**Product brief: above-knee prosthetic leg, left**

**What it is**
- A complete left leg for people amputated above the knee: socket, microprocessor-controlled hydraulic knee, shin and foot.

**Who needs it and why**
- Active adults who walk at changing speeds, take stairs step over step and sit down many times a day. They need a knee that supports them and then swings freely.

**Goals and targets**
- Wearer up to 125 kg. Proof load 2,490 N (ISO 10328, level P6).
- Knee resists 130 N m on stairs, and still supports the wearer while sitting down.
- Leg carries 19 N m of twist in walking.
- Knee bends at least 110°.
- Seated, the wearer can swing the shin sideways by hand to reach the shoe. It must lock for walking.
- Foot softens heel strike and springs at the toe.
- 40 hours of use per charge, recharged overnight (8 hours).
- If power fails, the knee goes stiff, not loose.

**Size and mass**
- Complete leg 3.15 kg.
- Knee no wider than 85 mm, to fit under trousers.
- Reference wearer: knee centre 522 mm above the floor, limb end 111 mm above the knee centre, brim about 980 mm above the floor, foot 260 mm long, shoe heel 10 mm.

**Must fit**
- Clinic parts: 34 mm tube; 16 mm four-sided pyramids on domes of 25 mm radius, held by four M8 set screws.
- Alignment of at least 6° each way at socket and foot.
- Existing 5 V charger with a 3.5 mm jack.

**Environment**
- Rain and sweat, daily. No immersion.

**Business**
- 5,000 legs a year; every socket is shaped to its wearer.
- Premium product: function and safety come before cost.
- Processes and suppliers are open.

# The design

**What the leg has to carry**

1. **Load cases.** Stairs put 130 N m on the knee. The proof load at the toe acts 86 mm ahead of the knee and forces it straight with 2,490 N × 0.086 m = 214 N m. So bending needs a controlled brake, and straightening needs a solid stop.

**Braking the knee**

2. **A cylinder behind the joint.** A rotary vane would also fit: at 14 MPa, 48 mm wide and starting at 16 mm radius, it reaches 25.4 mm for 130 N m. But it must seal along straight edges and square corners. A piston seals with round rings, so I take a 26 mm bore and an 8 mm rod.

3. **Where the rod pulls.** The upper pin sits 25 mm behind and 9 mm above the knee axis. A relief valve opens at 15 MPa, so bending puts at most 15 × 531 mm² = 7.96 kN on the rod. With a 24.9 mm arm that holds 199 N m at the straight knee, and 130 N m up to 69° of bend. The arm then shrinks to nothing at 102.5°. Moving that dead centre past 125° needs the pin near 19.6 mm behind and 18 mm above the axis, where the rod's 8 mm radius eye cuts into the pyramid's rim. The support fades too early, so the pin must move there: the knee pyramid rises to clear the eye, and the double adapter gets shorter by as much. 130 N m then last to about 69 + 22.5 = 91°, but the longer stroke needs a longer cylinder and reservoir, and so a lower pivot further down the shin; by how much has to be worked out.

4. **One block for the oil.** The 6061 cylinder holds bore, passages and both valves. Beside the motor bays the bore's wall is 2.45 mm thick: 15 × 13 / 2.45 = 80 MPa. The entering rod displaces 1.7 ml. A sprung plunger with 4.7 ml of travel takes that, plus warm oil and a reserve. A spring under the piston helps the shin forward.

5. **Valves that small motors can turn.** Each valve is a hardened 7 mm rotary spool. Pressure from one 4 mm passage would press it sideways with 14 × 12.6 = 176 N; at a friction of 0.1 that takes 0.062 N m, and the gear motor is rated at 0.03. Slots therefore lead the pressure to both sides. A full 90° turn takes 90 / 320 = 0.28 s.

**A narrow knee**

6. **The battery goes inside the axle.** Ahead of the joint there are under 17 mm inside the frame, and the 18500 cell measures 18.6 mm. The 25 mm axle has a 19 mm bore, so the cell costs no width. Over the axle caps the knee is 75.4 mm wide.

7. **Frame and stops in one casting.** The A356 frame has 1.7 mm walls, thick cheeks round the axle and a bridge between them. A carbon shell would be lighter, but the bridge would be a separate bonded piece. The knee head first meets two polyurethane pads; one degree later it lies on a machined land. The proof case puts 214 N m / 23 mm = 9.3 kN on about 100 mm², or 93 MPa.

**111 mm between knee and limb**

8. **The stack.** Knee pyramid root 26.5 mm, rotation adapter 24, double adapter 38.5, socket adapter 12, frame floor 8, liner 2: together 111 mm. The rotation adapter stands above the knee, because below it the shin would only spin about itself. A sprung bar locks it. At 19 N m its dog carries about 1.1 kN, or 180 MPa. Pyramids and double adapter are grade 5 titanium, which bears the push of the set screws. Hardened 420 steel would cost less, but make the four pyramids, about 56 cm³ together, 56 × (7.85 − 4.5) = 188 g heavier.

9. **Socket.** One rigid shell would press on working muscle. I use a soft LDPE liner in a windowed A356 frame, whose wall runs out from 3 mm to 1.2 mm as the moment falls. The floor is part of the casting, and four M6 screws clamp it to the adapter.

**Shin and foot**

10. **Measuring the load.** Strain gauges sit on a 30 × 26 mm steel waist above the ankle. At the toe proof load its nominal bending stress is 2,490 × 133 / 1,155 mm³ = 287 MPa. The 34 × 2 mm tube above is 7075 and is cut to the wearer's length.

11. **Leaves.** The toe leaf gives an estimated 13 mm under the wearer's weight at 650 MPa. Aluminium 7075 would yield at about 500, so the leaf is spring steel. The heel leaf is 7075 with a foam cushion beneath.

**Signals, leads and water**

12. The main board stands in front of the joint and reads knee angle and gauges. The servo board on the damper drives the valves and measures the damper's temperature. The servo lead hangs in a loop, because the cylinder rocks. The ankle lead has a plug inside the tube. Boards are coated, sockets are gel filled, and a drip edge leads water behind the board to a 4 mm drain.

**Making it**
- Investment casting: socket frame, from wax shaped on the limb model, so no die per wearer; knee frame, round a soluble core, with 0.6 mm of stock on machined faces.
- Extrusion, then machining: knee head, cylinder, collar and heel leaf, which therefore start from constant sections.
- Turning and milling: adapters, axle, damper parts. Pins, rod and spools are ground.
- Forging: toe leaf, with drafted sides.
- Moulding: covers and cases, with draft; stop pads and foot shell.
- Bought: needle bearings, lined bushes, seals, relief valve, gear motors, cell, gauges and screws. The bearings' catalogue rating must cover at least 4 kN each: 7.96 / 2.

**Assembly and service**
1. Build the damper with its valves, motor holder and servo board. Fill it, then add motors and case.
2. Bond collar, inserts and pads into the frame.
3. Pin the rod to the head, lower both in, then fit axle and lower pin.
4. Insert the cell and close the caps. Plug in the leads, lower the board on its tray and fit the top cover.
5. Fix the rotation adapter to the knee, and join it to the socket, which already carries the double adapter.
6. Clamp on the pylon, fix the foot's pyramid with four set screws, align, and tighten.

Two cover screws release the board. Unscrewing an axle cap gives access to the cell.

**Check against the brief**
- 125 kg and 2,490 N: missed. The socket frame's window edges are close to their fatigue strength, which leaves no margin. That frame must become carbon, with struts and screwed floor sized and tested for fatigue. The toe leaf reaches an estimated 1,320 MPa at proof load, so its steel must be hardened to yield above that; this and its fatigue at 650 MPa are to be tested.
- 130 N m on stairs: met to 69°, missed deeper.
- Support while sitting down: partly missed. 53 N m remain at 90°, none from 102.5°.
- Free swing at changing speeds: to be tested, as a full valve turn takes 0.28 s.
- 19 N m twist: met in the lock, with 180 MPa on hardened 420 steel that yields above 1,000; the tube clamp is to be tested.
- Bend: met, 125°.
- Shin turns when seated and locks: met. A 4.6 mm press draws the dog in to 16.2 mm radius, inside the 16.5 mm track, and the spring returns it.
- Heel and toe spring: to be tested. The steel toe is stiff, so the carbon one must be sized for spring too.
- 40 hours: to be tested. 2,000 mAh / 40 h allows 50 mA on average.
- Recharge in 8 hours: to be tested. 2.0 Ah / 0.3 A = 6.7 h before the current tapers.
- Stiff on power loss: to be tested. A capacitor powers the last valve move.
- 3.15 kg: missed, at an estimated 3.4 kg. Cast aluminium frames and a steel toe leaf cause it; carbon there would save most. The toe leaf must become a thicker one of carbon, at a higher cost; its thickness and the new mass have to be worked out.
- Knee width: met, 75.4 mm.
- Wearer's measurements, tube and pyramids: met. Knee 522 mm, limb end 111, brim about 976, foot 261, heel 10; 34 mm tube, 16 mm pyramids on 25 mm radius domes, four M8 screws.
- Charger: to be tested. The top cover's port takes the plug's handle.
- Alignment: met, 7° in any one direction.
- Rain and sweat: to be tested.
- 5,000 a year and cost: not costed. Unit cost and casting capacity have to be worked out before release.

Other weak spots:
- The relief valve allows up to 7.96 kN × 26.6 mm = 212 N m on the knee pyramid's joint. Preloaded to 30 kN, it would start to open at about 204 N m. I therefore set the preload to 40 kN, which holds 204 × 40 / 30 = 272 N m; the head's thread has to be tested for it.
- The upper oil chamber has no relief valve, so its valve must stay open past dead centre. Even with the pin moved, straightening the knee against a shut valve loads this chamber, so it must get its own relief valve into the reservoir. The chamber's passage runs 3.5 mm from the reservoir, and such a valve is 13 mm long, so its place has to be worked out.
- Long descents heat the oil; the processor warns, then stiffens the knee.

The model that follows doesn't have the moved pin, the carbon socket frame, the second relief valve and the carbon toe leaf yet. Nobody should walk on the leg before the first three are done, and it has passed its tests for the head's thread, proof load and power loss. The lighter toe leaf must follow before release, and the leg must then pass the proof load again.

design.py (build123d, millimetres) builds the pieces and their assembly, and ends with product, the parts list, where each made piece names the folder of its shop programs. Its other words: bodies: what moves as one, the first standing still; joins: how the copies of a body hold; joints: a tree, each at 0 in the pose drawn; after: joints that move first; holds_by: the pair that keeps a setting, or hand, or load; lifted: off the floor for this move; stops: copies that meet at the end of a range; loops: pins that close a linkage; followers: pushed along until they touch; springs: their two ends; order: each copy with the way it comes from, and how far; show: about six seconds of the product at work; stands: false if it is held, hung or bolted down; mounted: what a wall, door or bench holds; along: threaded on before the wire is fixed; limbs: a latch, tab or flap that bends as part of its piece; carries: the load of its use; yearly: how many are made in a year; spec: the ratings, loads, sizes and flows of such a product; drives: what moves each axis; harnesses: wires and cables with their ends, holds and runs, cut to length; tolerances: datums, sizes and fits that matter, by piece. Part 1 of 4:

FILE: design.py
"""Left above-knee prosthesis with a microprocessor-controlled hydraulic knee. Forward is -x."""
import functools
import math
from bisect import bisect
from itertools import accumulate

from build123d import *


def sin(degrees):
    return math.sin(math.radians(degrees))


def cos(degrees):
    return math.cos(math.radians(degrees))


def tan(degrees):
    return math.tan(math.radians(degrees))


def relief(d, pitch=1):
    """Radius of the groove behind an outside thread."""
    return d / 2 - 0.75 * pitch


def stud(d, shoulder, tip, pitch=1, groove=1.5):
    """Corners of an outside thread, from its relief at the shoulder to its chamfered tip."""
    start = shoulder + math.copysign(groove, tip - shoulder)
    return [(relief(d, pitch), shoulder), (relief(d, pitch), start), (d / 2, start), (d / 2, tip, -0.6 * pitch)]


def recess(r, root, start, end):
    """Corners of a square groove."""
    return [(r, start), (root, start), (root, end), (r, end)]


def rounded(length, width, corner):
    """Corners of a rectangle about the origin."""
    return [(x * length / 2, y * width / 2, corner) for x, y in ((1, 1), (-1, 1), (-1, -1), (1, -1))]


def inset(rows, wall):
    """The rows of the room inside an even wall."""
    near = [(rows[max(k - 1, 0)], rows[min(k + 1, len(rows) - 1)]) for k in range(len(rows))]
    return [(row[0], *(row[i] + (1 if i % 2 else -1) * wall * math.hypot(1, (b[i] - a[i]) / (b[0] - a[0])) for i in range(1, 5)), *row[5:]) for row, (a, b) in zip(rows, near)]


# An outline is a list of corners: (u, v); (u, v, r), rounded if r > 0 and chamfered if r < 0; or (u, v, 0, R), reached by an arc.
# A turned section is an outline in radius and height.
# A row of a skin: station, from and to on the first axis, from and to across, fullness at each end, place of the widest line.

# ---------------------------------------------------------------- skeleton
KNEE_HEIGHT = 522
KNEE_RANGE = 125
SHIN_LEAN = 7  # the shin leans back under the thigh when the knee is on its stop
CRANK_X, CRANK_Z = 25, 9  # upper damper pivot, behind and above the knee axis. It sits high in its lug, so the damper still brakes as the wearer sits down
PIVOT_X, PIVOT_Z = 1, -188  # lower damper pivot, in the shin's axes
SOCKET_LAND, ROTATOR_LAND, KNEE_LAND, ANKLE_LAND = 89, 50.5, 26.5, -411  # roots of the four pyramids
ALIGNMENT = 7
SIDES = (-1, 1)
QUARTERS = (0, 90, 180, 270)
RELIEF = 1.5  # width of a thread's relief groove
DRAFT = 0.6
BOND = 0.1  # room for resin

THIGH = Pos(0, 0, KNEE_HEIGHT)
SHIN = THIGH * Rot(0, -SHIN_LEAN, 0)
UPPER_PIVOT = (THIGH * Pos(CRANK_X, 0, CRANK_Z)).position
LOWER_PIVOT = (SHIN * Pos(PIVOT_X, 0, PIVOT_Z)).position
DAMPER_LENGTH = (UPPER_PIVOT - LOWER_PIVOT).length
DAMPER = Pos(LOWER_PIVOT) * Rot(0, math.degrees(math.asin((UPPER_PIVOT - LOWER_PIVOT).X / DAMPER_LENGTH)), 0)

# ---------------------------------------------------------------- modular pyramid and receiver (the 16 mm prosthetic standard)
DOME_R, DOME_HEIGHT = 25, 7
PYRAMID_WIDTH, PYRAMID_HEIGHT, PYRAMID_SLOPE, PYRAMID_R = 16, 11, 14, 10.5
DOME_CENTRE = -math.sqrt(DOME_R**2 - PYRAMID_R**2)
DOME_FOOT = math.sqrt(DOME_R**2 - (DOME_CENTRE + DOME_HEIGHT) ** 2)
PYRAMID_NECK = 12
NECK_HEIGHT = PYRAMID_HEIGHT - (PYRAMID_WIDTH - PYRAMID_NECK) / 2 / tan(PYRAMID_SLOPE)
RECEIVER_BORE, RECEIVER_SEAT = 12, 17  # radii
WINDOW, WINDOW_CORNER = 24.6, 5  # square: the pyramid tilts into the corners, and the screws keep their length of thread
THROAT, MOUTH = (DOME_CENTRE + math.sqrt(DOME_R**2 - r**2) for r in (RECEIVER_BORE, RECEIVER_SEAT))
GRIP_Z = 6.8  # where the four M8 screws bear on the flats
GRIP_R = PYRAMID_WIDTH / 2 - (PYRAMID_HEIGHT - GRIP_Z) * tan(PYRAMID_SLOPE)
GRUB, LONG_GRUB, SHORT_GRUB = 14, 16, 12
PYRAMID = [(0, PYRAMID_HEIGHT), (PYRAMID_R, PYRAMID_HEIGHT, -0.5), (PYRAMID_R, 0), (DOME_FOOT, -DOME_HEIGHT, 0, DOME_R)]
SEAT = [(RECEIVER_BORE, THROAT), (RECEIVER_SEAT, MOUTH, 0, DOME_R)]

# ---------------------------------------------------------------- socket, up from the knee axis
# The limb model on which both shells are drawn
LIMB = [(111, -27, 27, -27, 27, 2, 2, 0), (112.4, -31.5, 31, -31.3, 31.3, 2, 2, 0), (115.6, -37, 34.2, -36, 36, 2, 2, -1),
        (125, -48, 37.5, -44.5, 44.5, 2, 2, -5), (147, -62.5, 41.5, -52.5, 52.5, 2.1, 2.1, -9), (170, -70.5, 47.5, -57, 57, 2.1, 2.1, -10), (210, -75, 57, -60, 60, 2.2, 2.2, -9),
        (260, -79, 66, -62.3, 62.3, 2.2, 2.2, -7), (300, -81, 73, -64.2, 64.2, 2.2, 2.2, -6), (330, -83, 78, -65.6, 65.6, 2.2, 2.2, -6), (348, -86, 83, -66.5, 68.5, 2.2, 2.2, -6),
        (366, -95, 93, -67.4, 76.5, 2.3, 2.2, -7), (388, -100, 103, -68.5, 77.5, 2.3, 2.2, -8), (420, -104, 110, -70, 78.5, 2.3, 2.2, -9), (462, -108, 114, -72, 80, 2.3, 2.2, -10)]
LINER_WALL, SOCKET_GAP, SOCKET_FLOOR = 2, 0.4, 8
LINER_FLOOR = LIMB[0][0]
LINER_END = LINER_FLOOR - LINER_WALL
SOCKET_END = LINER_END - SOCKET_FLOOR
# A layer over the model: its thickness at some heights. The frame's wall runs out from its floor, as the moment does
LINER = ((LINER_FLOOR, LINER_WALL),)
SOCKET_ROOM = (*LINER, (115, LINER_WALL + SOCKET_GAP))
SOCKET_WALL = ((112, 7.4), (114, 5), (117, 3.4), (122, 3), (200, 3), (250, 2), (320, 1.4), (380, 1.2))
SOCKET = ((LINER_FLOOR, LINER_WALL + SOCKET_FLOOR), *((z, LINER_WALL + SOCKET_GAP + wall) for z, wall in SOCKET_WALL))
# Trim lines, seen from the side
LINER_BRIM_OUTER = [(-125, 370), (-89, 370, 8.2), (-88, 424, 50), (-42, 453, 70), (10, 455, 110), (60, 437, 50), (88, 368, 8.5), (125, 368)]
LINER_BRIM_INNER = [(-125, 370), (-88, 370, 40), (-40, 358, 100), (40, 358, 120), (82, 368, 30), (125, 368)]  # groin side
FRAME_BRIM_OUTER = [(-125, 349), (-84.5, 349, 6), (-73, 369, 22), (-37, 398, 45), (-28, 446, 25), (15, 446, 26), (32, 398, 70), (84.5, 353, 8), (125, 353)]
FRAME_BRIM_INNER = [(-125, 349), (-70, 349, 60), (-35, 338, 60), (40, 338, 60), (74, 353, 30), (125, 353)]
FRONT_WINDOW = [(-110, 160), (-72, 167, 30), (-34, 181, 30), (-30, 240, 200), (-39, 305, 25), (-78, 304, 20), (-110, 292)]
REAR_WINDOW = [(105, 272), (68, 307, 18), (31, 306, 27), (23, 240, 200), (25, 182, 34), (52, 166, 30), (80, 160)]
# On the groin side the windows end sooner, and leave a strut that is nearly twice as wide at its root
INNER_STRUT = [(-69, 160), (-69, 168), (-56, 175, 20), (-50, 303, 20), (-74, 305.5), (-74, 320), (65, 320), (65, 308), (42, 304, 22), (35, 178, 20), (46, 168.5), (46, 160)]
# The valve's seat is spin welded into a flat of the liner, low on the inner side. The valve screws down on it, seals in its bore and ends flush inside
AIR_VALVE_AT, AIR_VALVE_TILT, AIR_VALVE_D, AIR_THREAD = (-10, 55.2, 174), 7, 20, 22
AIR_SEAT_R, AIR_SEAT_SPIGOT, AIR_SEAT_STEP, AIR_SEAT_TOP, AIR_RING_Z, AIR_RING_R = 16, 24, 6.5, 13, 4.2, 8.8
AIR_SEAT = [(AIR_VALVE_D / 2, 0), (AIR_SEAT_SPIGOT / 2, 0), (AIR_SEAT_SPIGOT / 2, LINER_WALL), (AIR_SEAT_R, LINER_WALL), (AIR_SEAT_R, AIR_SEAT_TOP - 3, 1),
            (AIR_SEAT_R - 2, AIR_SEAT_TOP - 3), (AIR_SEAT_R - 2, AIR_SEAT_TOP), (AIR_THREAD / 2, AIR_SEAT_TOP), (AIR_THREAD / 2, AIR_SEAT_STEP), (AIR_VALVE_D / 2, AIR_SEAT_STEP, -0.5)]
AIR_GRIP_R, AIR_GRIP_TOP, AIR_GRIP_FLUTES, AIR_BUTTON_R, AIR_BUTTON_TOP = 13, 16, 18, 6, 21
# Four screws clamp the frame's floor to the adapter, and square it to the socket
FLOOR_SCREW_R, FLOOR_SCREW_LENGTH, FLOOR_SCREW_HEAD = 11, 14, 13.44
FLOOR_SCREWS = [(FLOOR_SCREW_R * cos(turn + 45), FLOOR_SCREW_R * sin(turn + 45)) for turn in QUARTERS]
LINER_BUTTON_R, LINER_BUTTON_HEIGHT, LINER_STUD = 14, 2.6, 9  # it clamps the liner's floor to the frame's, airtight, so the leg never hangs on the valve
LINER_BUTTON = [(0, LINER_BUTTON_HEIGHT), (7, LINER_BUTTON_HEIGHT, 20), (LINER_BUTTON_R, 1, 0.6), (LINER_BUTTON_R, 0), *stud(6, 0, -LINER_STUD), (0, -LINER_STUD)]
END_PAD_FLOOR, END_PAD_LIP, END_PAD_DISH, END_PAD_X = 120.5, 4, 35, -3  # a dished cushion fills the liner's end, and buries the button
ADAPTER_R, ADAPTER_BACK = 21, SOCKET_LAND - SOCKET_END
SOCKET_ADAPTER = [*PYRAMID, (ADAPTER_R, -DOME_HEIGHT, -0.5), (ADAPTER_R, ADAPTER_BACK, -0.3), (0, ADAPTER_BACK)]
ADAPTER_POCKETS = [(0, 0, 10, 4.5), *((13 * cos(turn), 13 * sin(turn), 7.5, 4.5) for turn in QUARTERS)]  # place, across, depth: they lighten it

# ---------------------------------------------------------------- double adapter, from its lower pyramid's root
DOUBLE_SPAN = SOCKET_LAND - ROTATOR_LAND
DOUBLE_R, DOUBLE_WAIST, DOUBLE_FACET = 21.5, 17.5, 18.2
DOUBLE_ADAPTER = [*SEAT, (18, MOUTH), (DOUBLE_R, 1, 2), (DOUBLE_R, 6.5, 3), (DOUBLE_WAIST, 12.5, 6), (DOUBLE_WAIST, DOUBLE_SPAN - 12.5, 6), (DOUBLE_R, DOUBLE_SPAN - 6.5, 3),
                  (DOUBLE_R, DOUBLE_SPAN - 1, 2), (18, DOUBLE_SPAN - MOUTH), (RECEIVER_SEAT, DOUBLE_SPAN - MOUTH), (RECEIVER_BORE, DOUBLE_SPAN - THROAT, 0, DOME_R)]

# ---------------------------------------------------------------- rotation adapter, from the knee pyramid's root
CORE_R, FLANGE_R, FLANGE_Z, CORE_TOP = 19, 21, 10, 12.5
TRACK_R = 16.5  # the lock bar's dog runs round inside the flange when it is released
DISC_R, DISC_THICK, DISC_SLOT = FLANGE_R - 0.2, 0.5, 8.5
BOWL_R, BOWL_TOP, KEY_HOLE = 25.5, 19.5, 8.2
# The ring is tightened against the top's face, and its step leaves the flange 0.05 of end play; the core's screws back out under it
RING_THREAD, RING_BOTTOM, RING_TOP, RING_STEP, SKIRT_R = 45, 8.1, CORE_TOP + DISC_THICK, FLANGE_Z - 0.05, 24.2
ROTOR_FACE, SKIRT_END = (KNEE_LAND + z - ROTATOR_LAND for z in (RING_TOP, RING_BOTTOM))
ROTATOR_CORE = [*SEAT, (17.7, MOUTH), (CORE_R - 0.03, -1), (CORE_R - 0.03, FLANGE_Z), (FLANGE_R, FLANGE_Z, -0.3), (FLANGE_R, CORE_TOP, -0.3),
                (TRACK_R, CORE_TOP), (TRACK_R, FLANGE_Z), (RECEIVER_BORE, FLANGE_Z)]
ROTATOR_TOP = [*PYRAMID, (SKIRT_R, -DOME_HEIGHT, -0.5), (SKIRT_R, SKIRT_END, -0.3), (RING_THREAD / 2, SKIRT_END), (RING_THREAD / 2, ROTOR_FACE), (0, ROTOR_FACE)]
ROTATOR_RING = [(CORE_R + 0.03, RING_BOTTOM), (RING_THREAD / 2, RING_BOTTOM), (RING_THREAD / 2, RING_TOP, -0.5), (FLANGE_R + 0.1, RING_TOP), (FLANGE_R + 0.1, RING_STEP),
                (CORE_R + 0.03, RING_STEP, -0.3)]
BOWL_SKIN = [(20.8, -3.5), (BOWL_R - 0.08, 12, 0, -27), (BOWL_R, BOWL_TOP, 0.8)]
BOWL_ROOM = [(SKIRT_R + 0.17, BOWL_TOP), (SKIRT_R + 0.05, RING_BOTTOM), (20.2, -2.6, 0, 26), (18.6, -2.6), (18.6, -3.5)]
ROTATOR_BOWL = [*BOWL_SKIN, *BOWL_ROOM]
DOG_FROM, DOG_TO, DOG_DEPTH, DOG_CORNER, LOCK_TRAVEL = 16.6, 20.6, 2.8, 1.3, 4.6
BAR_WIDTH, BAR_THICK, BAR_FROM, BAR_PLAY = 8, 2.8, 5, 0.08
BAR_SLOT_WIDTH, BAR_SLOT_DEPTH, BAR_SLOT_CORNER = BAR_WIDTH + BAR_PLAY, 2.9, 2.5
LOCK_SPRING_SEAT, BAR_FORK, TONGUE_FROM = 12, 2.8, 17  # the bar is forked for its spring at one end, and for the button's tongue at the other
LOCK_BAR = [(BAR_WIDTH / 2, BAR_FROM, 2.6), (BAR_WIDTH / 2, DOG_TO, DOG_CORNER + 0.1)]
BUTTON_WIDTH, BUTTON_HEIGHT, BUTTON_Z, BUTTON_THICK, BEZEL_WALL = 17, 9, 12.5, 3, 1.6
BUTTON_BACK = BOWL_R + LOCK_TRAVEL + 0.1
BAR_Z, DISC_SLOT_ROOT = CORE_TOP + DISC_THICK + BAR_THICK / 2, DOG_FROM - LOCK_TRAVEL - 0.8
STEM, STEM_WINDOW, BOWL_WINDOW = (5, 2.1), (7.8, 3), (9, 3.2)

# ---------------------------------------------------------------- knee head, about the knee axis
BARREL_R, HEAD_HALF, FORK_HALF, FORK_GAP = 19, 24, 17, 12.2
LUG_REACH, LUG_BOTTOM, LUG_TOP, LUG_R = 36, -4, 17.5, 10  # the fork's lugs; their underside meets the flexion pads
# Pyramid and dome are one piece. Its timed thread draws the dome's rim onto the head with 40 kN, which stays shut to 270 N m, and a pin keeps it square
POST_D, POST_END, POST_TAPPED, POST_RIM_R, POST_HOLLOW_R, POST_HOLLOW = 16, 13, 11.4, 17.5, 13, 0.2
POST_PIN_D, POST_PIN_LENGTH, POST_PIN_AT = 3, 8, (9.5, 9.5, 23.7)
HEAD_TOP, HEAD_DECK, STEP_X, STEP_CORNER, DOME_BLEND, HEAD_SWING = 21, 17.8, 19.7, 5, 4, 45
SKIRT_DOME_R = DOME_R - 0.15  # the head's own slope stays clear of a tilted receiver
BLEND_RISE = math.degrees(math.asin((HEAD_DECK + DOME_BLEND - KNEE_LAND - DOME_CENTRE) / (SKIRT_DOME_R + DOME_BLEND)))
BLEND_R, CROWN_R = (SKIRT_DOME_R + DOME_BLEND) * cos(BLEND_RISE), math.sqrt(SKIRT_DOME_R**2 - (HEAD_TOP - KNEE_LAND - DOME_CENTRE) ** 2)
PRESS = 0.03  # interference of pressed steel pins in aluminium
HEAD_DOME = [(POST_D / 2, HEAD_TOP), (CROWN_R, HEAD_TOP), (SKIRT_DOME_R * cos(BLEND_RISE), KNEE_LAND + DOME_CENTRE + SKIRT_DOME_R * sin(BLEND_RISE), 0, SKIRT_DOME_R),
             (BLEND_R, HEAD_DECK, 0, -DOME_BLEND), (HEAD_SWING, HEAD_DECK), (HEAD_SWING, -BARREL_R - 1), (0, -BARREL_R - 1), (0, 8), (POST_D / 2 - 0.5, 8),
             (POST_D / 2 - 0.5, POST_TAPPED), (POST_D / 2, POST_TAPPED)]
# The nose meets the pads at NOSE_Z, in the shin's axes. One degree later it lies flat on the bridge's land, which takes the rest of the load
NOSE_REACH, NOSE_Z, STOP_GIVE, LAND_Z, LAND_HALF = 27.3, 8, 1, 7.6, 7
CAM_CENTRE, CAM_R, CAM_FROM, CAM_TO, CAM_RUNOUT = (-1.8, 1.7), 17.3, 212, 370, 31.5  # eccentric track for the angle slider
CAM_START, CAM_START_RUNOUT = 192, 8  # under the nose it runs out more tightly
AXLE_D, AXLE_BORE, AXLE_HALF, AXLE_THREAD = 25, 19, 35.4, 20
BEARING_D, BEARING_WIDTH, BEARING_Y, HEAD_BORE = 32, 14, 9.8, 26  # drawn cup HK2514 RS
UPPER_PIN_D, UPPER_PIN_BORE = 8, 4.5
WASHER_D, WASHER_BORE, WASHER_THICK = 35.5, AXLE_D + 0.3, 1
END_PLAY = 0.26  # head, washers and cheeks scatter by 0.22 at worst, so the knee never binds
POST_FACE, POST_TIP = HEAD_TOP - KNEE_LAND, POST_END - KNEE_LAND
KNEE_DOME = [*PYRAMID[:3], (POST_RIM_R, DOME_CENTRE + math.sqrt(DOME_R**2 - POST_RIM_R**2), 0, DOME_R), (POST_RIM_R, POST_FACE)]
KNEE_PYRAMID = [*KNEE_DOME, *stud(POST_D, POST_FACE, POST_TIP), (0, POST_TIP)]
AXLE_TAPPED = 6.5
AXLE = [(AXLE_BORE / 2, -AXLE_HALF), (AXLE_D / 2, -AXLE_HALF, -0.6), (AXLE_D / 2, AXLE_HALF, -0.6), (AXLE_BORE / 2, AXLE_HALF)]
UPPER_PIN = [(UPPER_PIN_BORE / 2, -FORK_HALF, -0.6), (UPPER_PIN_D / 2, -FORK_HALF, -0.4), (UPPER_PIN_D / 2, FORK_HALF, -0.4), (UPPER_PIN_BORE / 2, FORK_HALF, -0.6)]

# ---------------------------------------------------------------- knee frame, in the shin's axes
FRAME_END, FRAME_WALL, STOCK = -226, 1.7, 0.6
SPIGOT_D, SPIGOT_SEAT, SPIGOT_TOP = 42, -210, -175  # the collar's spigot is bonded in the frame's end, and the lower pivot passes through both
FRAME = [(FRAME_END, -24, 24, -24, 24, 2, 2, 0), (-188, -28, 32, -27, 27, 2.3, 2.6, 1), (-146, -30, 41, -30, 30, 2.4, 3.2, 2), (-100, -33, 49, -32, 32, 2.5, 3.4, 3),
         (-60, -37, 51, -33, 33, 2.7, 3.4, 2), (-26, -44.5, 52, -33.5, 33.5, 3, 3.4, 0), (-4, -46.5, 53, -33.5, 33.5, 3, 3.4, 0), (12, -45.7, 53.5, -33.5, 33.5, 3, 3.4, 0),
         (26, -41.8, 54, -33, 33, 3, 3.4, 0)]
FRAME_ROOM = [(SPIGOT_SEAT, -21.6, 21.6, -21.6, 21.6, 2, 2, 0), (-202, -24.2, 26.6, -23.5, 23.5, 2.2, 2.4, 0.6), *inset(FRAME, FRAME_WALL)[1:-1], (30, -40, 52, -31.3, 31.3, 3, 3.4, 0)]
RIM_Z, CHEEK_R = 15, 19
FRAME_EDGE = [(-70, RIM_Z), (-15, RIM_Z, 9), (-6, CHEEK_R, 20), (21, CHEEK_R, CHEEK_R), (16.5, -26, 60), (19, -50, 36), (54, -90, 30), (90, -104)]  # upper edge, in the thigh's axes
CHEEK_Y, CHEEK_INSIDE, PIVOT_PAD_Y, PIVOT_BOSS_Y, PIVOT_SPOT = 34, HEAD_HALF + WASHER_THICK + END_PLAY / 2, 27.8, 21.8, 19
CHEEK = [(CHEEK_INSIDE - STOCK, 40), (CHEEK_INSIDE - STOCK, -18.5), (29.2, -32, 20), (30.8, -110)]  # its inner face: thick round the axle, and running out into the wall
DRAIN_D, DRAIN_X, DRAIN_Z = 4, -27, -208  # in front, where the leaning shin is lowest, and under the rim of the collar's spigot
CAP_R, TAIL_X, TAIL_R, TAIL_BLEND = 15, -23, 4.5, 16
SLEEVE_HOLE, PEG_HOLE, PIVOT_HOLE = 28.5, 5, 16
SLEEVE_Y, PEG_Y, LID_Y, TAIL_Y = CHEEK_INSIDE + 0.1, 31, 35.5, 37.2
LID_R, LID_THICK, LID_SPIGOT, LID_RELIEF, LID_HOLE_R, CAP_SEAT = 14.7, 2.2, 4.6, 1.1, 12, CAP_R + 0.2
LEAD_HOLE, LEAD_Y, LEAD_TURN, LEAD_CHANNEL = 5, 28, 90, 7  # the cell's plug passes it
GROMMET_R, GROMMET_BORE, GROMMET_NECK = 2.85, 1.6, 3.4
GROMMET = [(GROMMET_BORE / 2, 1, -0.6), (GROMMET_R, 1, 0.4), (GROMMET_R, 0), (LEAD_HOLE / 2, 0), (LEAD_HOLE / 2, -GROMMET_NECK), (GROMMET_R, -GROMMET_NECK), (2.2, -GROMMET_NECK - 1.2),
           (GROMMET_BORE / 2, -GROMMET_NECK - 1.2, -0.6)]
AXLE_CAP = [(0, LID_THICK), (LID_R, LID_THICK, 1), (LID_R, 0), *stud(AXLE_THREAD, 0, -LID_SPIGOT, groove=LID_RELIEF), (0, -LID_SPIGOT)]
LOWER_PIN_D, PIVOT_FLANGE, PIVOT_FLANGE_R, YOKE_HALF = 12, 1, 9, 12.5
LOWER_PIN_HALF, PIVOT_REACH = PIVOT_PAD_Y + PIVOT_FLANGE - 0.1, YOKE_HALF + 1.4 - PIVOT_PAD_Y
PIVOT_INSERT = [(LOWER_PIN_D / 2, PIVOT_FLANGE), (PIVOT_FLANGE_R, PIVOT_FLANGE, -0.4), (PIVOT_FLANGE_R, 0), ((PIVOT_HOLE - BOND) / 2, 0), ((PIVOT_HOLE - BOND) / 2, PIVOT_REACH, -0.4),
                (LOWER_PIN_D / 2, PIVOT_REACH)]
LOWER_PIN_R = LOWER_PIN_D / 2 - 0.015
LOWER_PIN = [(3.4, -LOWER_PIN_HALF), (LOWER_PIN_R, -LOWER_PIN_HALF, -0.5), (LOWER_PIN_R, LOWER_PIN_HALF, -0.5), (3.4, LOWER_PIN_HALF)]
LOWER_PIN_TAPPED = 13
CELL_D, CELL_LENGTH = 18.6, 53  # 18500 cell with its protection, inside the axle
CELL_FROM = LID_Y - LID_SPIGOT - CELL_LENGTH
CELL_PAD_D, CELL_PAD_THICK = 9, 10
RATTLE_PAD, RATTLE_THICK, RATTLE_AT, RATTLE_TILT = rounded(20, 12, 3), 5, (41.45, 0, -135), 11.5

# The frame's bridge, which stops the knee both ways; angle slider and electronics in front of the axle
STOP_FRONT, STOP_REAR, STOP_BOTTOM, STOP_TOP = -28, -19.6, -19, 7.2
PAD_LENGTH, PAD_WIDTH, PAD_THICK, PAD_Y = 8, 10.8, 3, 11.6  # hard polyurethane
STOP_PAD = rounded(PAD_LENGTH, PAD_WIDTH, 1)
# The extension pads lie in pockets with room to bulge, and are never squeezed by more than a seventh
CUSHION_LENGTH, CUSHION_WIDTH, CUSHION_ROOM = 5.6, 9.6, 0.6
CUSHIONS = [Pos((STOP_FRONT + STOP_REAR) / 2, side * (LAND_HALF + (CUSHION_WIDTH + CUSHION_ROOM) / 2 + 0.1), NOSE_Z - PAD_THICK) for side in SIDES]
FLEXION_SEAT = Rot(0, KNEE_RANGE + SHIN_LEAN, 0) * Pos(LUG_REACH - LUG_R + 0.4, 0, LUG_BOTTOM - PAD_THICK)  # under the fork of the fully bent knee
BRIDGE = [(STOP_FRONT, STOP_TOP), (STOP_FRONT, STOP_BOTTOM, 1), (FLEXION_SEAT.position.X - (STOP_BOTTOM - FLEXION_SEAT.position.Z) / tan(KNEE_RANGE + SHIN_LEAN), STOP_BOTTOM),
          (STOP_REAR, FLEXION_SEAT.position.Z - (STOP_REAR - FLEXION_SEAT.position.X) * tan(KNEE_RANGE + SHIN_LEAN)), (STOP_REAR, STOP_TOP)]
# The slider is deepest in its bore, and nearest to its sensor, when the knee is straight; the processor takes its zero there at every step
SLIDER_D, SLIDER_Z, SLIDER_BODY, SLIDER_BORE, SLIDER_FLOOR = 7, -1, 5, 3.2, STOP_FRONT
MAGNET_D, MAGNET_THICK, SLIDER_SEAT, SLIDER_TRAVEL = 5.5, 1.5, 1.5, 4.2
CAM_IN_SHIN = (Rot(0, SHIN_LEAN, 0) * Pos(CAM_CENTRE[0], 0, CAM_CENTRE[1])).position
SLIDER_R = SLIDER_D / 2 - 0.03
SLIDER_X = CAM_IN_SHIN.X - math.sqrt((CAM_R + SLIDER_R) ** 2 - (CAM_IN_SHIN.Z - SLIDER_Z) ** 2)
ANGLE_SLIDER = [(0, SLIDER_R), (SLIDER_R, 0, 0, SLIDER_R), (SLIDER_R, -SLIDER_BODY, -0.2), (MAGNET_D / 2 - PRESS, -SLIDER_BODY), (MAGNET_D / 2 - PRESS, MAGNET_THICK - SLIDER_BODY),
                (SLIDER_BORE / 2, MAGNET_THICK - SLIDER_BODY), (SLIDER_BORE / 2, SLIDER_SEAT), (0, SLIDER_SEAT)]
TRAY = SHIN * Plane((STOP_FRONT, 0, 0), x_dir=(0, -1, 0), z_dir=(-1, 0, 0)).location  # across, up, forward
TRAY_WALL, STANDOFF, STANDOFF_R, SUNK_HEAD = 1.2, 2.2, 3.25, 5.6
# Two screws hold the cover, and under it the ears of the tray, which then lifts out with the board; in the thigh's axes
COVER_SCREW_X, COVER_SCREW_Y, COVER_SEAT, COVER_BOSS_R, COVER_HOLE, COVER_COUNTERBORE = -24.3, 21.5, 16.3, 3.6, 2.9, 4.9
EAR_TOP, EAR_HALF, EAR_LENGTH, EAR_HOLE_AT = 6, 2.7, 7.2, 4.5
TRAY_TOP = (EAR_TOP - STOP_FRONT * sin(SHIN_LEAN)) / cos(SHIN_LEAN)
BULKHEAD_TOP, BULKHEAD_HALF = 20.5, 23.2  # the tray rises to the cover, and walls the board off from what runs in at the notch
MAIN_HALF, MAIN_BOTTOM, MAIN_TOP, MAIN_THICK = 20, -34, 20.6, 1.0
MAIN_BOARD = [(MAIN_HALF, MAIN_TOP, 1), (MAIN_HALF, MAIN_BOTTOM, 1), (-MAIN_HALF, MAIN_BOTTOM, 1), (-MAIN_HALF, MAIN_TOP, 1)]
MAIN_HOLE, MAIN_HOLES = 2.7, [(-3.4, -7), (14, -6)]
MAIN_SOCKETS = {"J3": 14.25, "J4": -12.3, "J5": -1.45, "J6": 6.9}  # cell, servo unit, pylon, beeper and vibrator
ALERT_D, ALERT_THICK, ALERT_PLACES = 10, 2.8, [(-7, -26), (7, -26)]
COVER = [(RIM_Z, -45.7, 46, -33.2, 33.2, 3, 3, 0), (17, -44.8, 45, -32.6, 32.6, 3, 3, 0), (18.4, -43.4, 44, -31.3, 31.3, 3, 3, 0), (19, -41.2, 42, -29, 29, 3, 3, 0)]  # in the thigh's axes
COVER_WALL, COVER_LIP = 2, 2.5
DRIP_EDGE, DRIP_HALF = [(-26, 17.2), (-26, 15.6), (-27.2, 15.6), (-27.3, 17.2)], 19.5  # under the notch: water drops off behind the tray
NOTCH_SIDE = [(-26.2, 17.7, 1.5), (-20.5, 17.7, 3.8), (-20.5, 25, 1), (-17, 25, 1), (-17, 40), (60, 40)]
COVER_NOTCH = [*((x, -y, *r) for x, y, *r in reversed(NOTCH_SIDE)), *NOTCH_SIDE]
PORT_X, PORT_D = -36, 10  # takes the handle of a 3.5 mm jack plug
FLAP_THICK, FLAP_HINGE, ANCHOR_D, ANCHORS = 1.4, -30.6, 2.2, [(-28.8, side * 13.5) for side in SIDES]
FLAP_SIDE = [(-26.8, 17, 1.5), (-35, 15.5, 9), (-41.5, 6, 2), (-45.3, 4.5, 2)]  # its tab stands clear over the cover's rounded edge, for a fingernail
PORT_FLAP = [*FLAP_SIDE, *((x, -y, r) for x, y, r in reversed(FLAP_SIDE))]
FLAP_PLUG = [(PORT_D / 2 - 0.8, 0), (PORT_D / 2 + 0.1, 0), (PORT_D / 2 + 0.1, -1.7, -0.4), (PORT_D / 2 - 0.8, -1.7)]
FLAP_ANCHOR = [(0, 0), (ANCHOR_D / 2, 0), (ANCHOR_D / 2, -COVER_WALL), (ANCHOR_D / 2 + 0.4, -COVER_WALL), (0.7, -COVER_WALL - 1.8), (0, -COVER_WALL - 1.8)]  # barbed: it stays in the cover

# ---------------------------------------------------------------- damper, up from its lower pivot
BORE, ROD_D, BODY_R, NECK_R, GLAND_THREAD, CAP_NECK_R, CAP_THREAD = 26, 8, 17, 16, 28, 15, 26
CYL_BOTTOM, BLOCK_BOTTOM, BLOCK_TOP, RIB_TOP, CYL_TOP = 14.5, 29, 70, 124, 134
CAP_TAPPED, RESERVOIR_BORE, PLUNGER_STOP, RESERVOIR_D, RESERVOIR_TOP, FLOOR, GLAND_DEPTH = 22, 24, 36.8, 22, 41, 56, 9
BLOCK_REAR, BLOCK_CORNER, BAY_X, RIB_REAR, RIB_HALF, BAY_CORNER = 28.5, 7, 15, 24.8, 3.7, 2.1
VALVE_X, VALVE_Y, VALVE_D, VALVE_TURN = 20.5, 10, 7, 90
LEAD_IN, LEAD_IN_ANGLE = 1.1, 18  # to ISO 3601-2: each valve bore's mouth is wider than the spool's O-ring, and its edges are broken
VALVE_MOUTH_R = VALVE_D / 2 + LEAD_IN * tan(LEAD_IN_ANGLE)
GALLERY_X, GALLERY_STEP, GALLERY_TOP, PASSAGE, RETURN_Z, PORT_Z = 17.6, 79, 115, 4, 37.5, 59.5
TOP_PORT_D, TOP_PORT_Z, TOP_PORT_DIP = 3.5, 117, 38  # it is drilled through the bore's mouth, and the gallery from below, so the thin rib holds no plug
CHECK_BALL, CHECK_BORE, CHECK_POCKET_TOP, CHECK_SEAT_HEIGHT, CHECK_SEAT_X, CHECK_TAPPED = 5, 4, 54.5, 5, 13.2, 7
CHECK_POCKET, CHECK_CUP, CHECK_ROOF, OUTLET_Y, OUTLET_DEPTH = 7, 4.2, 54, 4.6, 6  # the spring sits in a blind cup in the pocket's roof, and the oil leaves beside it
SAFETY_X, SAFETY_D, SAFETY_GRIP, SAFETY_LENGTH = -8, 5.5, 0.025, 13  # relief valve in the floor; the pressure holds it on its shoulder
BALL_RISE = math.sqrt(CHECK_BALL**2 - CHECK_BORE**2) / 2
CHECK_SPRING_FROM = BALL_RISE + 1.88
CHECK_SPAN = CHECK_POCKET_TOP - RESERVOIR_TOP - CHECK_SEAT_HEIGHT
PLUG_D, PLUG_LENGTH, PLUG_OUT, FILL_PLUG_LENGTH = 5, 3.2, 7.2, 8  # each plug is pressed down to a shoulder, clear of the spool
CYLINDER_SECTION = [(0, -BODY_R), (BLOCK_REAR, -BODY_R, BLOCK_CORNER), (BLOCK_REAR, BODY_R, BLOCK_CORNER), (0, BODY_R), (-BODY_R, 0, 0, -BODY_R), (0, -BODY_R, 0, -BODY_R)]
SWING_R = 33
CYLINDER = [(CAP_NECK_R, CYL_BOTTOM, -0.3), (CAP_NECK_R, BLOCK_BOTTOM), (SWING_R, BLOCK_BOTTOM), (SWING_R, RIB_TOP), (NECK_R, RIB_TOP), (NECK_R, CYL_TOP, -0.4), (GLAND_THREAD / 2, CYL_TOP),
            (GLAND_THREAD / 2, CYL_TOP - GLAND_DEPTH), (BORE / 2 + 0.5, CYL_TOP - GLAND_DEPTH), (BORE / 2, CYL_TOP - GLAND_DEPTH - 1.2), (BORE / 2, FLOOR), (0, FLOOR),
            (0, CHECK_POCKET_TOP), (CHECK_CUP / 2, CHECK_POCKET_TOP), (CHECK_CUP / 2, CHECK_ROOF), (CHECK_POCKET / 2, CHECK_ROOF), (CHECK_POCKET / 2, RESERVOIR_TOP),
            (RESERVOIR_D / 2, RESERVOIR_TOP), (RESERVOIR_D / 2, PLUNGER_STOP), (RESERVOIR_BORE / 2, PLUNGER_STOP), (RESERVOIR_BORE / 2, CAP_TAPPED + 0.9),
            (CAP_THREAD / 2 - 0.5, CAP_TAPPED), (CAP_THREAD / 2, CAP_TAPPED), (CAP_THREAD / 2, CYL_BOTTOM)]
GUIDE_BOTTOM, GUIDE_TOP, GUIDE_FLANGE, GUIDE_FLATS, GUIDE_RING_Z = 118, 144, 137, 16, 122
GUIDE_HEXAGON = [(GUIDE_FLATS / 2 / cos(30) * cos(a), GUIDE_FLATS / 2 / cos(30) * sin(a)) for a in range(0, 360, 60)]
SEAL_Z, SEAL_GROOVE, SEAL_RING_D, ROD_BUSH_Z, WIPER_Z = GUIDE_BOTTOM + 1.6, 5, 16, 128, 140.5
GUIDE_R, GUIDE_RING_R, GUIDE_THREAD_Z = BORE / 2 - 0.03, 11.8, CYL_TOP - 7
ROD_GUIDE = [(GUIDE_R, GUIDE_BOTTOM, -1.5), *recess(GUIDE_R, GUIDE_RING_R, GUIDE_RING_Z - 1, GUIDE_RING_Z + 1), (GUIDE_R, GUIDE_THREAD_Z),
             *stud(GLAND_THREAD, CYL_TOP, GUIDE_THREAD_Z)[::-1], (NECK_R - 1, CYL_TOP),
             (NECK_R - 1, GUIDE_FLANGE, -1.5), (9, GUIDE_FLANGE), (9, GUIDE_TOP, -0.6), (6, GUIDE_TOP, -0.3), (6, WIPER_Z), (5, WIPER_Z, -0.3), (5, ROD_BUSH_Z - 0.5), (4.1, ROD_BUSH_Z - 0.5),
             (4.1, SEAL_Z + SEAL_GROOVE), (7, SEAL_Z + SEAL_GROOVE), (7, SEAL_Z), (SEAL_RING_D / 2 - PRESS, SEAL_Z), (SEAL_RING_D / 2 - PRESS, GUIDE_BOTTOM, -0.3)]
SEAL_RING = [(4.25, GUIDE_BOTTOM), (SEAL_RING_D / 2, GUIDE_BOTTOM), (SEAL_RING_D / 2, SEAL_Z, -0.2), (4.25, SEAL_Z)]
PISTON_TOP, PISTON_SEAT, PISTON_BOTTOM, PISTON_R, PISTON_BOSS_R = 116, 107, 104, BORE / 2 - 0.08, 10
# A PTFE slide ring on an O-ring seals the piston with about 10 N of drag, in the light groove of such seals: 4.9 under the bore and 2.2 wide
PISTON_RING_Z, PISTON_RING_R, PISTON_GROOVE, SLIDE_RING_WALL, BAND_Z, BAND_R, BAND_WIDTH = 113.1, 10.55, 2.2, 0.9, 108, 11.5, 2.5
PISTON = [(3, PISTON_BOTTOM), (PISTON_BOSS_R, PISTON_BOTTOM, -0.6), (PISTON_BOSS_R, PISTON_SEAT), (PISTON_R, PISTON_SEAT, -0.3), *recess(PISTON_R, BAND_R, BAND_Z, BAND_Z + BAND_WIDTH),
          *recess(PISTON_R, PISTON_RING_R, PISTON_RING_Z - PISTON_GROOVE / 2, PISTON_RING_Z + PISTON_GROOVE / 2), (PISTON_R, PISTON_TOP, -0.3), (3, PISTON_TOP)]
EYE_R, EYE_WIDTH, EYE_DROP, EYE_BORE = 8, 12, 14, 10
ROD_EYE = [(-5, -EYE_DROP, 1), (5, -EYE_DROP, 1), (EYE_R * cos(15), -EYE_R * sin(15)), (0, EYE_R, 0, -EYE_R), (-EYE_R * cos(15), -EYE_R * sin(15), 0, -EYE_R)]
ROD_LENGTH, ROD_FOOT, ROD_HEAD, ROD_R = DAMPER_LENGTH - EYE_DROP - PISTON_TOP, 11, 8.5, ROD_D / 2 - 0.015
ROD_EDGE = 0.1  # the shoulders keep their width for piston and eye; a sleeve over the thread leads the rod through its seals
PISTON_ROD = [(0, -ROD_FOOT), *stud(6, 0, -ROD_FOOT)[::-1], (ROD_R, 0, -ROD_EDGE), (ROD_R, ROD_LENGTH, -ROD_EDGE), *stud(6, ROD_LENGTH, ROD_LENGTH + ROD_HEAD), (0, ROD_LENGTH + ROD_HEAD)]
# The end cap is screwed in until its pivot is square to the valve block, and a nut locks it there
YOKE_BOTTOM, YOKE_TOP, END_CAP_TOP, AIR_ROOM_D, AIR_ROOM_Z = -11, 8.5, 21, 20, 9
NUT_FLATS, NUT_R, NUT_THICK = 30, 16.2, 4
END_CAP = [(0, YOKE_BOTTOM), (CAP_NECK_R, YOKE_BOTTOM, -3), (CAP_NECK_R, YOKE_TOP), *stud(CAP_THREAD, YOKE_TOP, END_CAP_TOP), (AIR_ROOM_D / 2, END_CAP_TOP, 0.4), (AIR_ROOM_D / 2, AIR_ROOM_Z),
           (0, AIR_ROOM_Z)]
CAP_NUT = recess(CAP_THREAD / 2, NUT_R, 0, NUT_THICK)
# A floating plunger keeps the oil at 1.1 to 2 bar, so that the chambers refill. Its 10.5 mm between two stops hold 4.7 ml: 1.7 for the rod,
# 1.8 for oil that is 75 K warmer than at filling, and 1.2 for frost and loss. It lands on its skirt before its spring is solid
PLUNGER_TOP, PLUNGER_TRAVEL, PLUNGER_HEAD, PLUNGER_ROOF, PLUNGER_BORE = 34.1, 10.5, 4.6, 2, 17
PLUNGER_R, PLUNGER_SKIRT_R, PLUNGER_LENGTH = RESERVOIR_BORE / 2 - 0.1, AIR_ROOM_D / 2 - 0.15, PLUNGER_STOP - PLUNGER_TRAVEL - AIR_ROOM_Z
PLUNGER_RING_R, PLUNGER_GROOVE = 10.5, (-1.1, -3.5)
PLUNGER = [(0, 0), (PLUNGER_R, 0, -0.3), *recess(PLUNGER_R, PLUNGER_RING_R, *PLUNGER_GROOVE), (PLUNGER_R, -PLUNGER_HEAD), (PLUNGER_SKIRT_R, -PLUNGER_HEAD),
           (PLUNGER_SKIRT_R, -PLUNGER_LENGTH, -0.3), (PLUNGER_BORE / 2, -PLUNGER_LENGTH), (PLUNGER_BORE / 2, -PLUNGER_ROOF), (0, -PLUNGER_ROOF)]

SEAT_FLATS, SEAT_HEAD = 10, 2.5
CHECK_SEAT = [(CHECK_BORE / 2, -SEAT_HEAD), (6, -SEAT_HEAD), (6, 0), *stud(8, 0, CHECK_SEAT_HEIGHT), (CHECK_BORE / 2, CHECK_SEAT_HEIGHT)]
SPOOL_PLAY = 0.01  # the spool seals metal on metal, and is paired with its bore by size
SPOOL_R, SPOOL_BOTTOM, SPOOL_TOP, SPOOL_RING_Z, SPOOL_COLLAR, SPOOL_BORE, SPOOL_WINDOW = (VALVE_D - SPOOL_PLAY) / 2, 51, 77.5, 66.5, BLOCK_TOP + 1, 3.6, 3.3
BLADE, BLADE_DEPTH, PILOT_D, PILOT_DEPTH = 1.2, 4, 2, 1.5  # the pilot centres the motor's shaft, and the motor is bonded where it then stands
SPOOL_RING_R, SPOOL_NECK = 2.7, 3.2
# From 39 degrees on, two slots and the waist lead the feed round to the far side, so the pressure stands on both sides and meters through both windows
BALANCE_WIDTH, BALANCE_TOP, WAIST_R, WAIST = 2, PORT_Z + 1.3, 2.5, (54.4, 56.25)
SLIT_WIDTH, SLIT_FLOOR, SLIT_TURN = 0.4, 3.02, -20  # a tapering slit behind each window meters the stance, from 63 to 85 degrees
LEAK_R, LEAK_GROOVE = 3.1, (63.5, 64.6)  # drains what leaks, so the O-ring sees only the reservoir
VALVE_SPOOL = [(0, SPOOL_BOTTOM), (SPOOL_R, SPOOL_BOTTOM, -0.3), *recess(SPOOL_R, WAIST_R, *WAIST), *recess(SPOOL_R, LEAK_R, *LEAK_GROOVE),
               *recess(SPOOL_R, SPOOL_RING_R, SPOOL_RING_Z - 0.75, SPOOL_RING_Z + 0.75), (SPOOL_R, BLOCK_TOP - 1.1), (SPOOL_NECK, BLOCK_TOP - 1.1), (SPOOL_NECK, BLOCK_TOP), (4.2, BLOCK_TOP),
               (4.2, SPOOL_COLLAR), (1.98, SPOOL_COLLAR, 0.5), (1.98, SPOOL_TOP, -0.2), (PILOT_D / 2, SPOOL_TOP), (PILOT_D / 2, SPOOL_TOP - PILOT_DEPTH), (0, SPOOL_TOP - PILOT_DEPTH)]
MOTOR_D, MOTOR_Z, MOTOR_LENGTH = 8, 78, 28.5
HOLDER_TOP, HOLDER_REAR, HOLDER_HALF, HOLDER_HOLE = 90, 26.2, 15.6, 2.3
SERVO_HALF, SERVO_BOTTOM, SERVO_TOP, SERVO_THICK = 12, 70.5, 100, 0.8
SERVO_OUTLINE = [(SERVO_HALF, SERVO_TOP, 1), (SERVO_HALF, SERVO_BOTTOM, 1), (-SERVO_HALF, SERVO_BOTTOM, 1), (-SERVO_HALF, SERVO_TOP, 1)]
SERVO_HOLE, SERVO_SCREWS = 2.2, [(-1.5, 73.5), (1.5, 87)]
SERVO_BOARD = DAMPER * Plane((HOLDER_REAR, 0, 0), x_dir=(0, 1, 0), z_dir=(1, 0, 0)).location
CASE = [(8, 18.5, 129), (24.5, 18.3, 128.6), (29, 16.6, 119), (31.5, 12.5, 107)]  # behind the axis, half width, top
CASE_WALL, CASE_SCREW, CASE_HOLE = 1.3, (11.5, 90), 2.8
DUCT_Y, DUCT_Z, DUCT_R, DUCT_LENGTH, DUCT_DRAFT = 18.2, 113, 1.3, 15, 0.75
# The cylinder closes the case's front, a floor closes it against the valve block, and a closed-cell gasket seals its roof round the neck
CASE_FLOOR, CASE_SEAL_THICK, CASE_SEAL_SQUEEZE = 1, 5, 1.5
CASE_FILLET, CASE_NECK_R, SHUT_OFF = 0.8, NECK_R + 0.3, 3.5  # inside corners; notch for the neck; lean of the lower edge, where the mould's halves shut
CASE_SEAL = [(8, -16.8), (22, -16.8, 1), (22, 16.8, 1), (8, 16.8), (8, 13.6), (30, 0, NECK_R - 0.2), (8, -13.6)]

# ---------------------------------------------------------------- clamp and pylon, in the shin's axes
TUBE_D, TUBE_WALL, TUBE_TOP, TUBE_END = 34, 2, -240, -376.5  # 34 mm prosthetic tube
COLLAR_R, BAND_RADIUS, COLLAR_BAND, COLLAR_END = 23, 24, -243, -283
SLIT_ROOT, SLIT_END, SLIT_RUNOUT = 13, -261, 25
CLAMP_REAR, CLAMP_HALF, CLAMP_END, CLAMP_X, CLAMP_SCREWS, CLAMP_SEAT, SLIT = 29, 10, -276, 23.3, (-252, -268), 5, 2
CLAMP_BLEND, CLAMP_COUNTERBORE = 6.5, 9.2
SPIGOT_BORE, TUBE_STOP, FORK_ARM, FORK_ROOT = 37, 31, 13.5, -206  # above its seat the spigot is a fork round the damper
COLLAR = [(SPIGOT_D / 2, SPIGOT_TOP, -0.8), (SPIGOT_D / 2, FRAME_END), (BAND_RADIUS, FRAME_END), (BAND_RADIUS, COLLAR_BAND), (CLAMP_REAR + 1, COLLAR_BAND, 4), (CLAMP_REAR + 1, CLAMP_END, 4),
          (COLLAR_R, CLAMP_END), (COLLAR_R, COLLAR_END, 3), (TUBE_D / 2 + 0.025, COLLAR_END, -0.8), (TUBE_D / 2 + 0.025, TUBE_TOP), (TUBE_STOP / 2, TUBE_TOP), (TUBE_STOP / 2, TUBE_TOP + 2.5),
          (SPIGOT_BORE / 2, TUBE_TOP + 2.5, 1), (SPIGOT_BORE / 2, SPIGOT_TOP)]
# The gauges' waist and the spigot run out in fillets, and the tube's end is chamfered to clear the last; up from the ankle pyramid's root
GAUGE_R, GAUGE_FROM, GAUGE_TO, GAUGE_FILLET, SENSOR_R, SENSOR_BORE, SPIGOT_FILLET = 15, 14, 30.5, 2.5, 20.5, 13, 1
SENSOR_SHOULDER, SENSOR_SPIGOT_R, FOIL = TUBE_END - ANKLE_LAND, TUBE_D / 2 - TUBE_WALL - BOND / 2, (16.6, 23.4)
SENSOR_TOP, GAUGE_HOLE_Z, SENSOR_WINDOW_TOP = SENSOR_SHOULDER + 33, 26.5, 11.5
SENSOR_BODY = [*SEAT, (18, MOUTH), (SENSOR_R, 2), (SENSOR_R, GAUGE_FROM, -2.5), (GAUGE_R, GAUGE_FROM, GAUGE_FILLET), (GAUGE_R, GAUGE_TO, GAUGE_FILLET), (TUBE_D / 2, SENSOR_SHOULDER - 1.5),
               (TUBE_D / 2, SENSOR_SHOULDER), (SENSOR_SPIGOT_R, SENSOR_SHOULDER, SPIGOT_FILLET), (SENSOR_SPIGOT_R, SENSOR_TOP, -0.4), (SENSOR_BORE + 1, SENSOR_TOP),
               (SENSOR_BORE, SENSOR_SHOULDER + 5), (SENSOR_BORE, 17), (RECEIVER_BORE, 13)]
SLEEVE_WIDEST = -395
SENSOR_SLEEVE = [(17.05, -355), (19.3, -355, 1), (19.8, -378, 1), (23.2, -379, 3.4), (23.5, SLEEVE_WIDEST), (22, -402), (20.65, -402), (20.35, -381.5, 1), (17.35, -380.5, 1)]

# ---------------------------------------------------------------- foot, toe to heel with the floor at 0
FOOT = [(-104, 8, 25, -22, 33, 2.6, 2.6, 15), (-92, 4, 31, -35, 40, 3, 2.4, 14), (-80, 2, 38, -41, 43, 3.4, 2.3, 14), (-68, 1, 42, -44, 44, 3.6, 2.2, 14), (-56, 0, 47, -45, 44, 3.6, 2.2, 14),
        (-40, 1, 55, -44, 43, 3.6, 2.2, 16), (-22, 3, 70, -42, 40, 3.6, 2.2, 20), (2, 6, 91, -39, 37, 3.6, 2.4, 25), (14, 7.5, 116, -38, 36, 3.6, 2.6, 27), (36, 9, 146, -36, 35, 3.8, 3, 29),
        (64, 10, 156, -35, 35, 3.8, 3, 30), (92, 10, 144, -34, 34, 3.8, 3, 30), (112, 11, 116, -30, 30, 3.2, 2.7, 31), (124, 14, 76, -23, 23, 2.5, 2.3, 32),
        (132, 20, 51, -14, 14, 2.1, 2.1, 33), (135, 29, 38, -4, 4, 2, 2, 33)]
FOOT_TOP, SHELL_TOP, FOOT_WALL, SOCK_WALL, SOCK_TOP = 103, 100.5, 2.2, 0.5, 92
FOOT_CAP = [(z, 7 + less, 117.4 - less, less - 33.2, 33.2 - less, 3.6, 3.1, 60) for z, less in ((SHELL_TOP, 0), (101.6, 0.2), (102.5, 1), (FOOT_TOP, 2.3))]  # its rim is rounded
OPENING_X, OPENING = 58, (70, 58)  # in the cap that closes the shell
SHELL_MOUTH_X, SHELL_MOUTH, CATCH_WIDTH = 62, (98, 58, 20), 16
CAP_CATCH = [(0, 0), (0, -FOOT_WALL), (1, -FOOT_WALL - 0.2), (-0.6, -FOOT_WALL - 2.8), (-1.8, -FOOT_WALL - 2.8), (-2, 0)]  # it snaps under the mouth's rim at each end
ANKLE_BONES = [((66, -34, 66), 19, 6), ((56, 34, 72), 18, 4)]  # middle, spread, height
TOES = [((-124, 27, 20), 11, 14.5), ((-126, 8, 17), 9, 12.5), ((-121, -8.5, 16), 8.5, 12), ((-114, -22, 14), 8, 10.5), ((-103, -33, 13), 7, 8.5)]  # tip, its radius, radius at the root
TOE_LENGTH = 36
MOUNT_R, MOUNT_FACE, FOOT_BOLTS, FOOT_BOLT_LENGTH = 27, -16, (0, 19), 22
MOUNT_POCKET_D, MOUNT_POCKET_TOP, MOUNT_POCKETS = 14, -10.5, [(16 * cos(a), 16 * sin(a)) for a in range(60, 360, 60)]  # they lighten it
FOOT_PYRAMID = [*PYRAMID, (MOUNT_R, -10.5, 3), (MOUNT_R, MOUNT_FACE, -0.5), (0, MOUNT_FACE)]
LEAF_HALF, LEAF_TAIL, LEAF_CORNER, BOLT_HOLE, ANKLE_PAD_THICK = 24, 30, 8, 8.5, 2
SPACER_D, SPACER_THICK, SPACER_HOLE = 16, 1.6, 16.5  # washers in the pad: the bolts clamp through steel, and squeeze the rubber by a fifth
TOE_ROOT, HEEL_ROOT, TOE_TIP, HEEL_TIP, TOE_SPLIT, SPLIT_END, TOE_DRAFT = 5.8, 7, -91, 104, 5, -70, 3.1  # the split ends ahead of the ball of the foot
HEEL_UNDER, LEAF_STACK = TOE_ROOT + SPACER_THICK, TOE_ROOT + SPACER_THICK + HEEL_ROOT
MOUNT = SHIN * Pos(0, 0, ANKLE_LAND + MOUNT_FACE)


def under_mount(x, depth, *corner):
    """A corner of a side outline, from its place under the foot's pyramid."""
    point = (MOUNT * Pos(x, 0, -depth)).position
    return point.X, point.Z, *corner


# The heel leaf, of 7075-T6, gives 2 mm, and its cushion of microcellular polyurethane 8 more
TOE_OUTSIDE = [under_mount(-36, 0, 18), (-47.7, 5.2, 28), (TOE_TIP, 11.6, 1), (TOE_TIP, 9, 1)]
TOE_BALL, TOE_TAIL = (-46, 2.2, 30), [(30, LEAF_HALF, 60), (96, 14)]  # the tail narrows under the pyramid's plate
TOE_LEAF = [under_mount(LEAF_TAIL, 0, 1.5), *TOE_OUTSIDE, TOE_BALL, under_mount(-33.7, TOE_ROOT, 15), under_mount(LEAF_TAIL, TOE_ROOT, 1.5)]
HEEL_SOLE, HEEL_CUSHION_FRONT, HEEL_CUSHION_TOP = 16, 60, 38
HEEL_END = [(HEEL_TIP, HEEL_CUSHION_TOP, 0.5), (HEEL_TIP, HEEL_CUSHION_TOP + 3, 1.5)]
HEEL_LEAF = [under_mount(LEAF_TAIL - 2, HEEL_UNDER, 1.5), under_mount(-22, HEEL_UNDER, 16), (32, HEEL_CUSHION_TOP, 24), *HEEL_END, (40.6, HEEL_CUSHION_TOP + 8.4, 16),
             under_mount(-14.4, LEAF_STACK, 8), under_mount(LEAF_TAIL - 2, LEAF_STACK, 1.5)]
ANKLE_PAD = [(x, side * half, 2) for x, side, half in ((-12, -1, 18), (LEAF_TAIL + 1, -1, 12), (LEAF_TAIL + 1, 1, 12), (-12, 1, 18))]
SOCK = [(89, FOOT_TOP), *TOE_OUTSIDE, (-60, 4.2, 20), (-46, 4.2, 20), (14, 12.5, 50), (HEEL_CUSHION_FRONT, HEEL_SOLE, 32), (HEEL_TIP, HEEL_SOLE, 1.5), HEEL_END[1],
        (93, HEEL_CUSHION_TOP + 4, 1.5)]  # it is drawn tight over both leaves
# Ribs in the shell close round both tips, and cradle both soles; the heel snaps in under the rear ones
POCKET_RIB, POCKET_Y, CRADLES = FOOT_WALL, 16, [(-74, 10.5), (-56, 10.5), (64, 22), (73, 22), (82, 22), (91, 22)]  # a cradle: its place, and the height of its sides
POCKETS = [[(-112, 0), (-76, 0), (-76, 15), (-66, 48), (-112, 48)], [(97, 0), (140, 0), (140, 83.5), (97, 45)]]

# Coil springs: wire, outside, active coils, free length, fitted length
EXTENSION_SPRING = (1.8, 24.5, 5.5, 71.5, PISTON_SEAT - FLOOR)  # with the reservoir's pressure, 40 N at the straight knee: twice the drag of all seals
CHECK_SPRING = (0.35, 4, 6, 6, round(CHECK_SPAN - CHECK_SPRING_FROM, 2))
SLIDER_SPRING = (0.3, 2.8, 14, 13, round(SLIDER_X + SLIDER_SEAT - SLIDER_FLOOR, 2))
RESERVOIR_SPRING = (1.8, 16.5, 3.5, 28.5, round(PLUNGER_TOP - PLUNGER_ROOF - AIR_ROOM_Z, 2))
LOCK_SPRING = (0.35, 2.5, 15, 13.5, LOCK_SPRING_SEAT - BAR_FROM + LOCK_TRAVEL)

COARSE = {2: 0.4, 2.5: 0.45, 5: 0.8, 6: 1, 8: 1.25}
LOW = (Align.CENTER, Align.CENTER, Align.MIN)
HIGH = (Align.CENTER, Align.CENTER, Align.MAX)


# ================================================================ sketches, skins and holes
def path(corners, closed=True):
    """The lines and arcs through a list of corners."""
    edges, ends = [], []
    for before, corner, after in zip(corners[-1:] + corners, corners, corners[1:] + corners[:1]):
        p, size = Vector(*corner[:2]), corner[2] if len(corner) > 2 else 0
        if not size:
            ends.append((p, p, None))
            continue
        a, b = (Vector(*before[:2]) - p).normalized(), (Vector(*after[:2]) - p).normalized()
        half = a.get_angle(b) / 2
        first, last = (p + way * (size / tan(half) if size > 0 else -size) for way in (a, b))
        ends.append((first, last, Edge.make_three_point_arc(first, p + (a + b).normalized() * (size / sin(half) - size), last) if size > 0 else Edge.make_line(first, last)))
    for k in range(1, len(corners) + closed):
        corner, start, (end, _, turn) = corners[k % len(corners)], ends[k - 1][1], ends[k % len(corners)]
        chord = end - start
        if len(corner) > 3:
            sag = math.copysign(abs(corner[3]) - math.sqrt(max(corner[3] ** 2 - chord.length**2 / 4, 0)), corner[3])
            edges.append(Edge.make_three_point_arc(start, (start + end) / 2 + Vector(-chord.Y, chord.X).normalized() * sag, end))
        elif chord.length > 1e-6:
            edges.append(Edge.make_line(start, end))
        edges += [turn] if turn else []
    return edges


def outline(corners):
    face = Face(Wire(path(corners)))
    return face if face.normal_at().Z > 0 else -face


def section(corners):
    return Plane.XZ * outline(corners)


def across(corners, y0, y1):
    """A side outline as a solid from y0 to y1."""
    return Solid.extrude(Plane.XZ.offset(-y0) * outline(corners), (0, y1 - y0, 0))


def above(line, top=500):
    return [*line, (line[-1][0], top), (line[0][0], top)]


def both_sides(half):
    return [*half, *((-u, *rest) for u, *rest in reversed(half))]
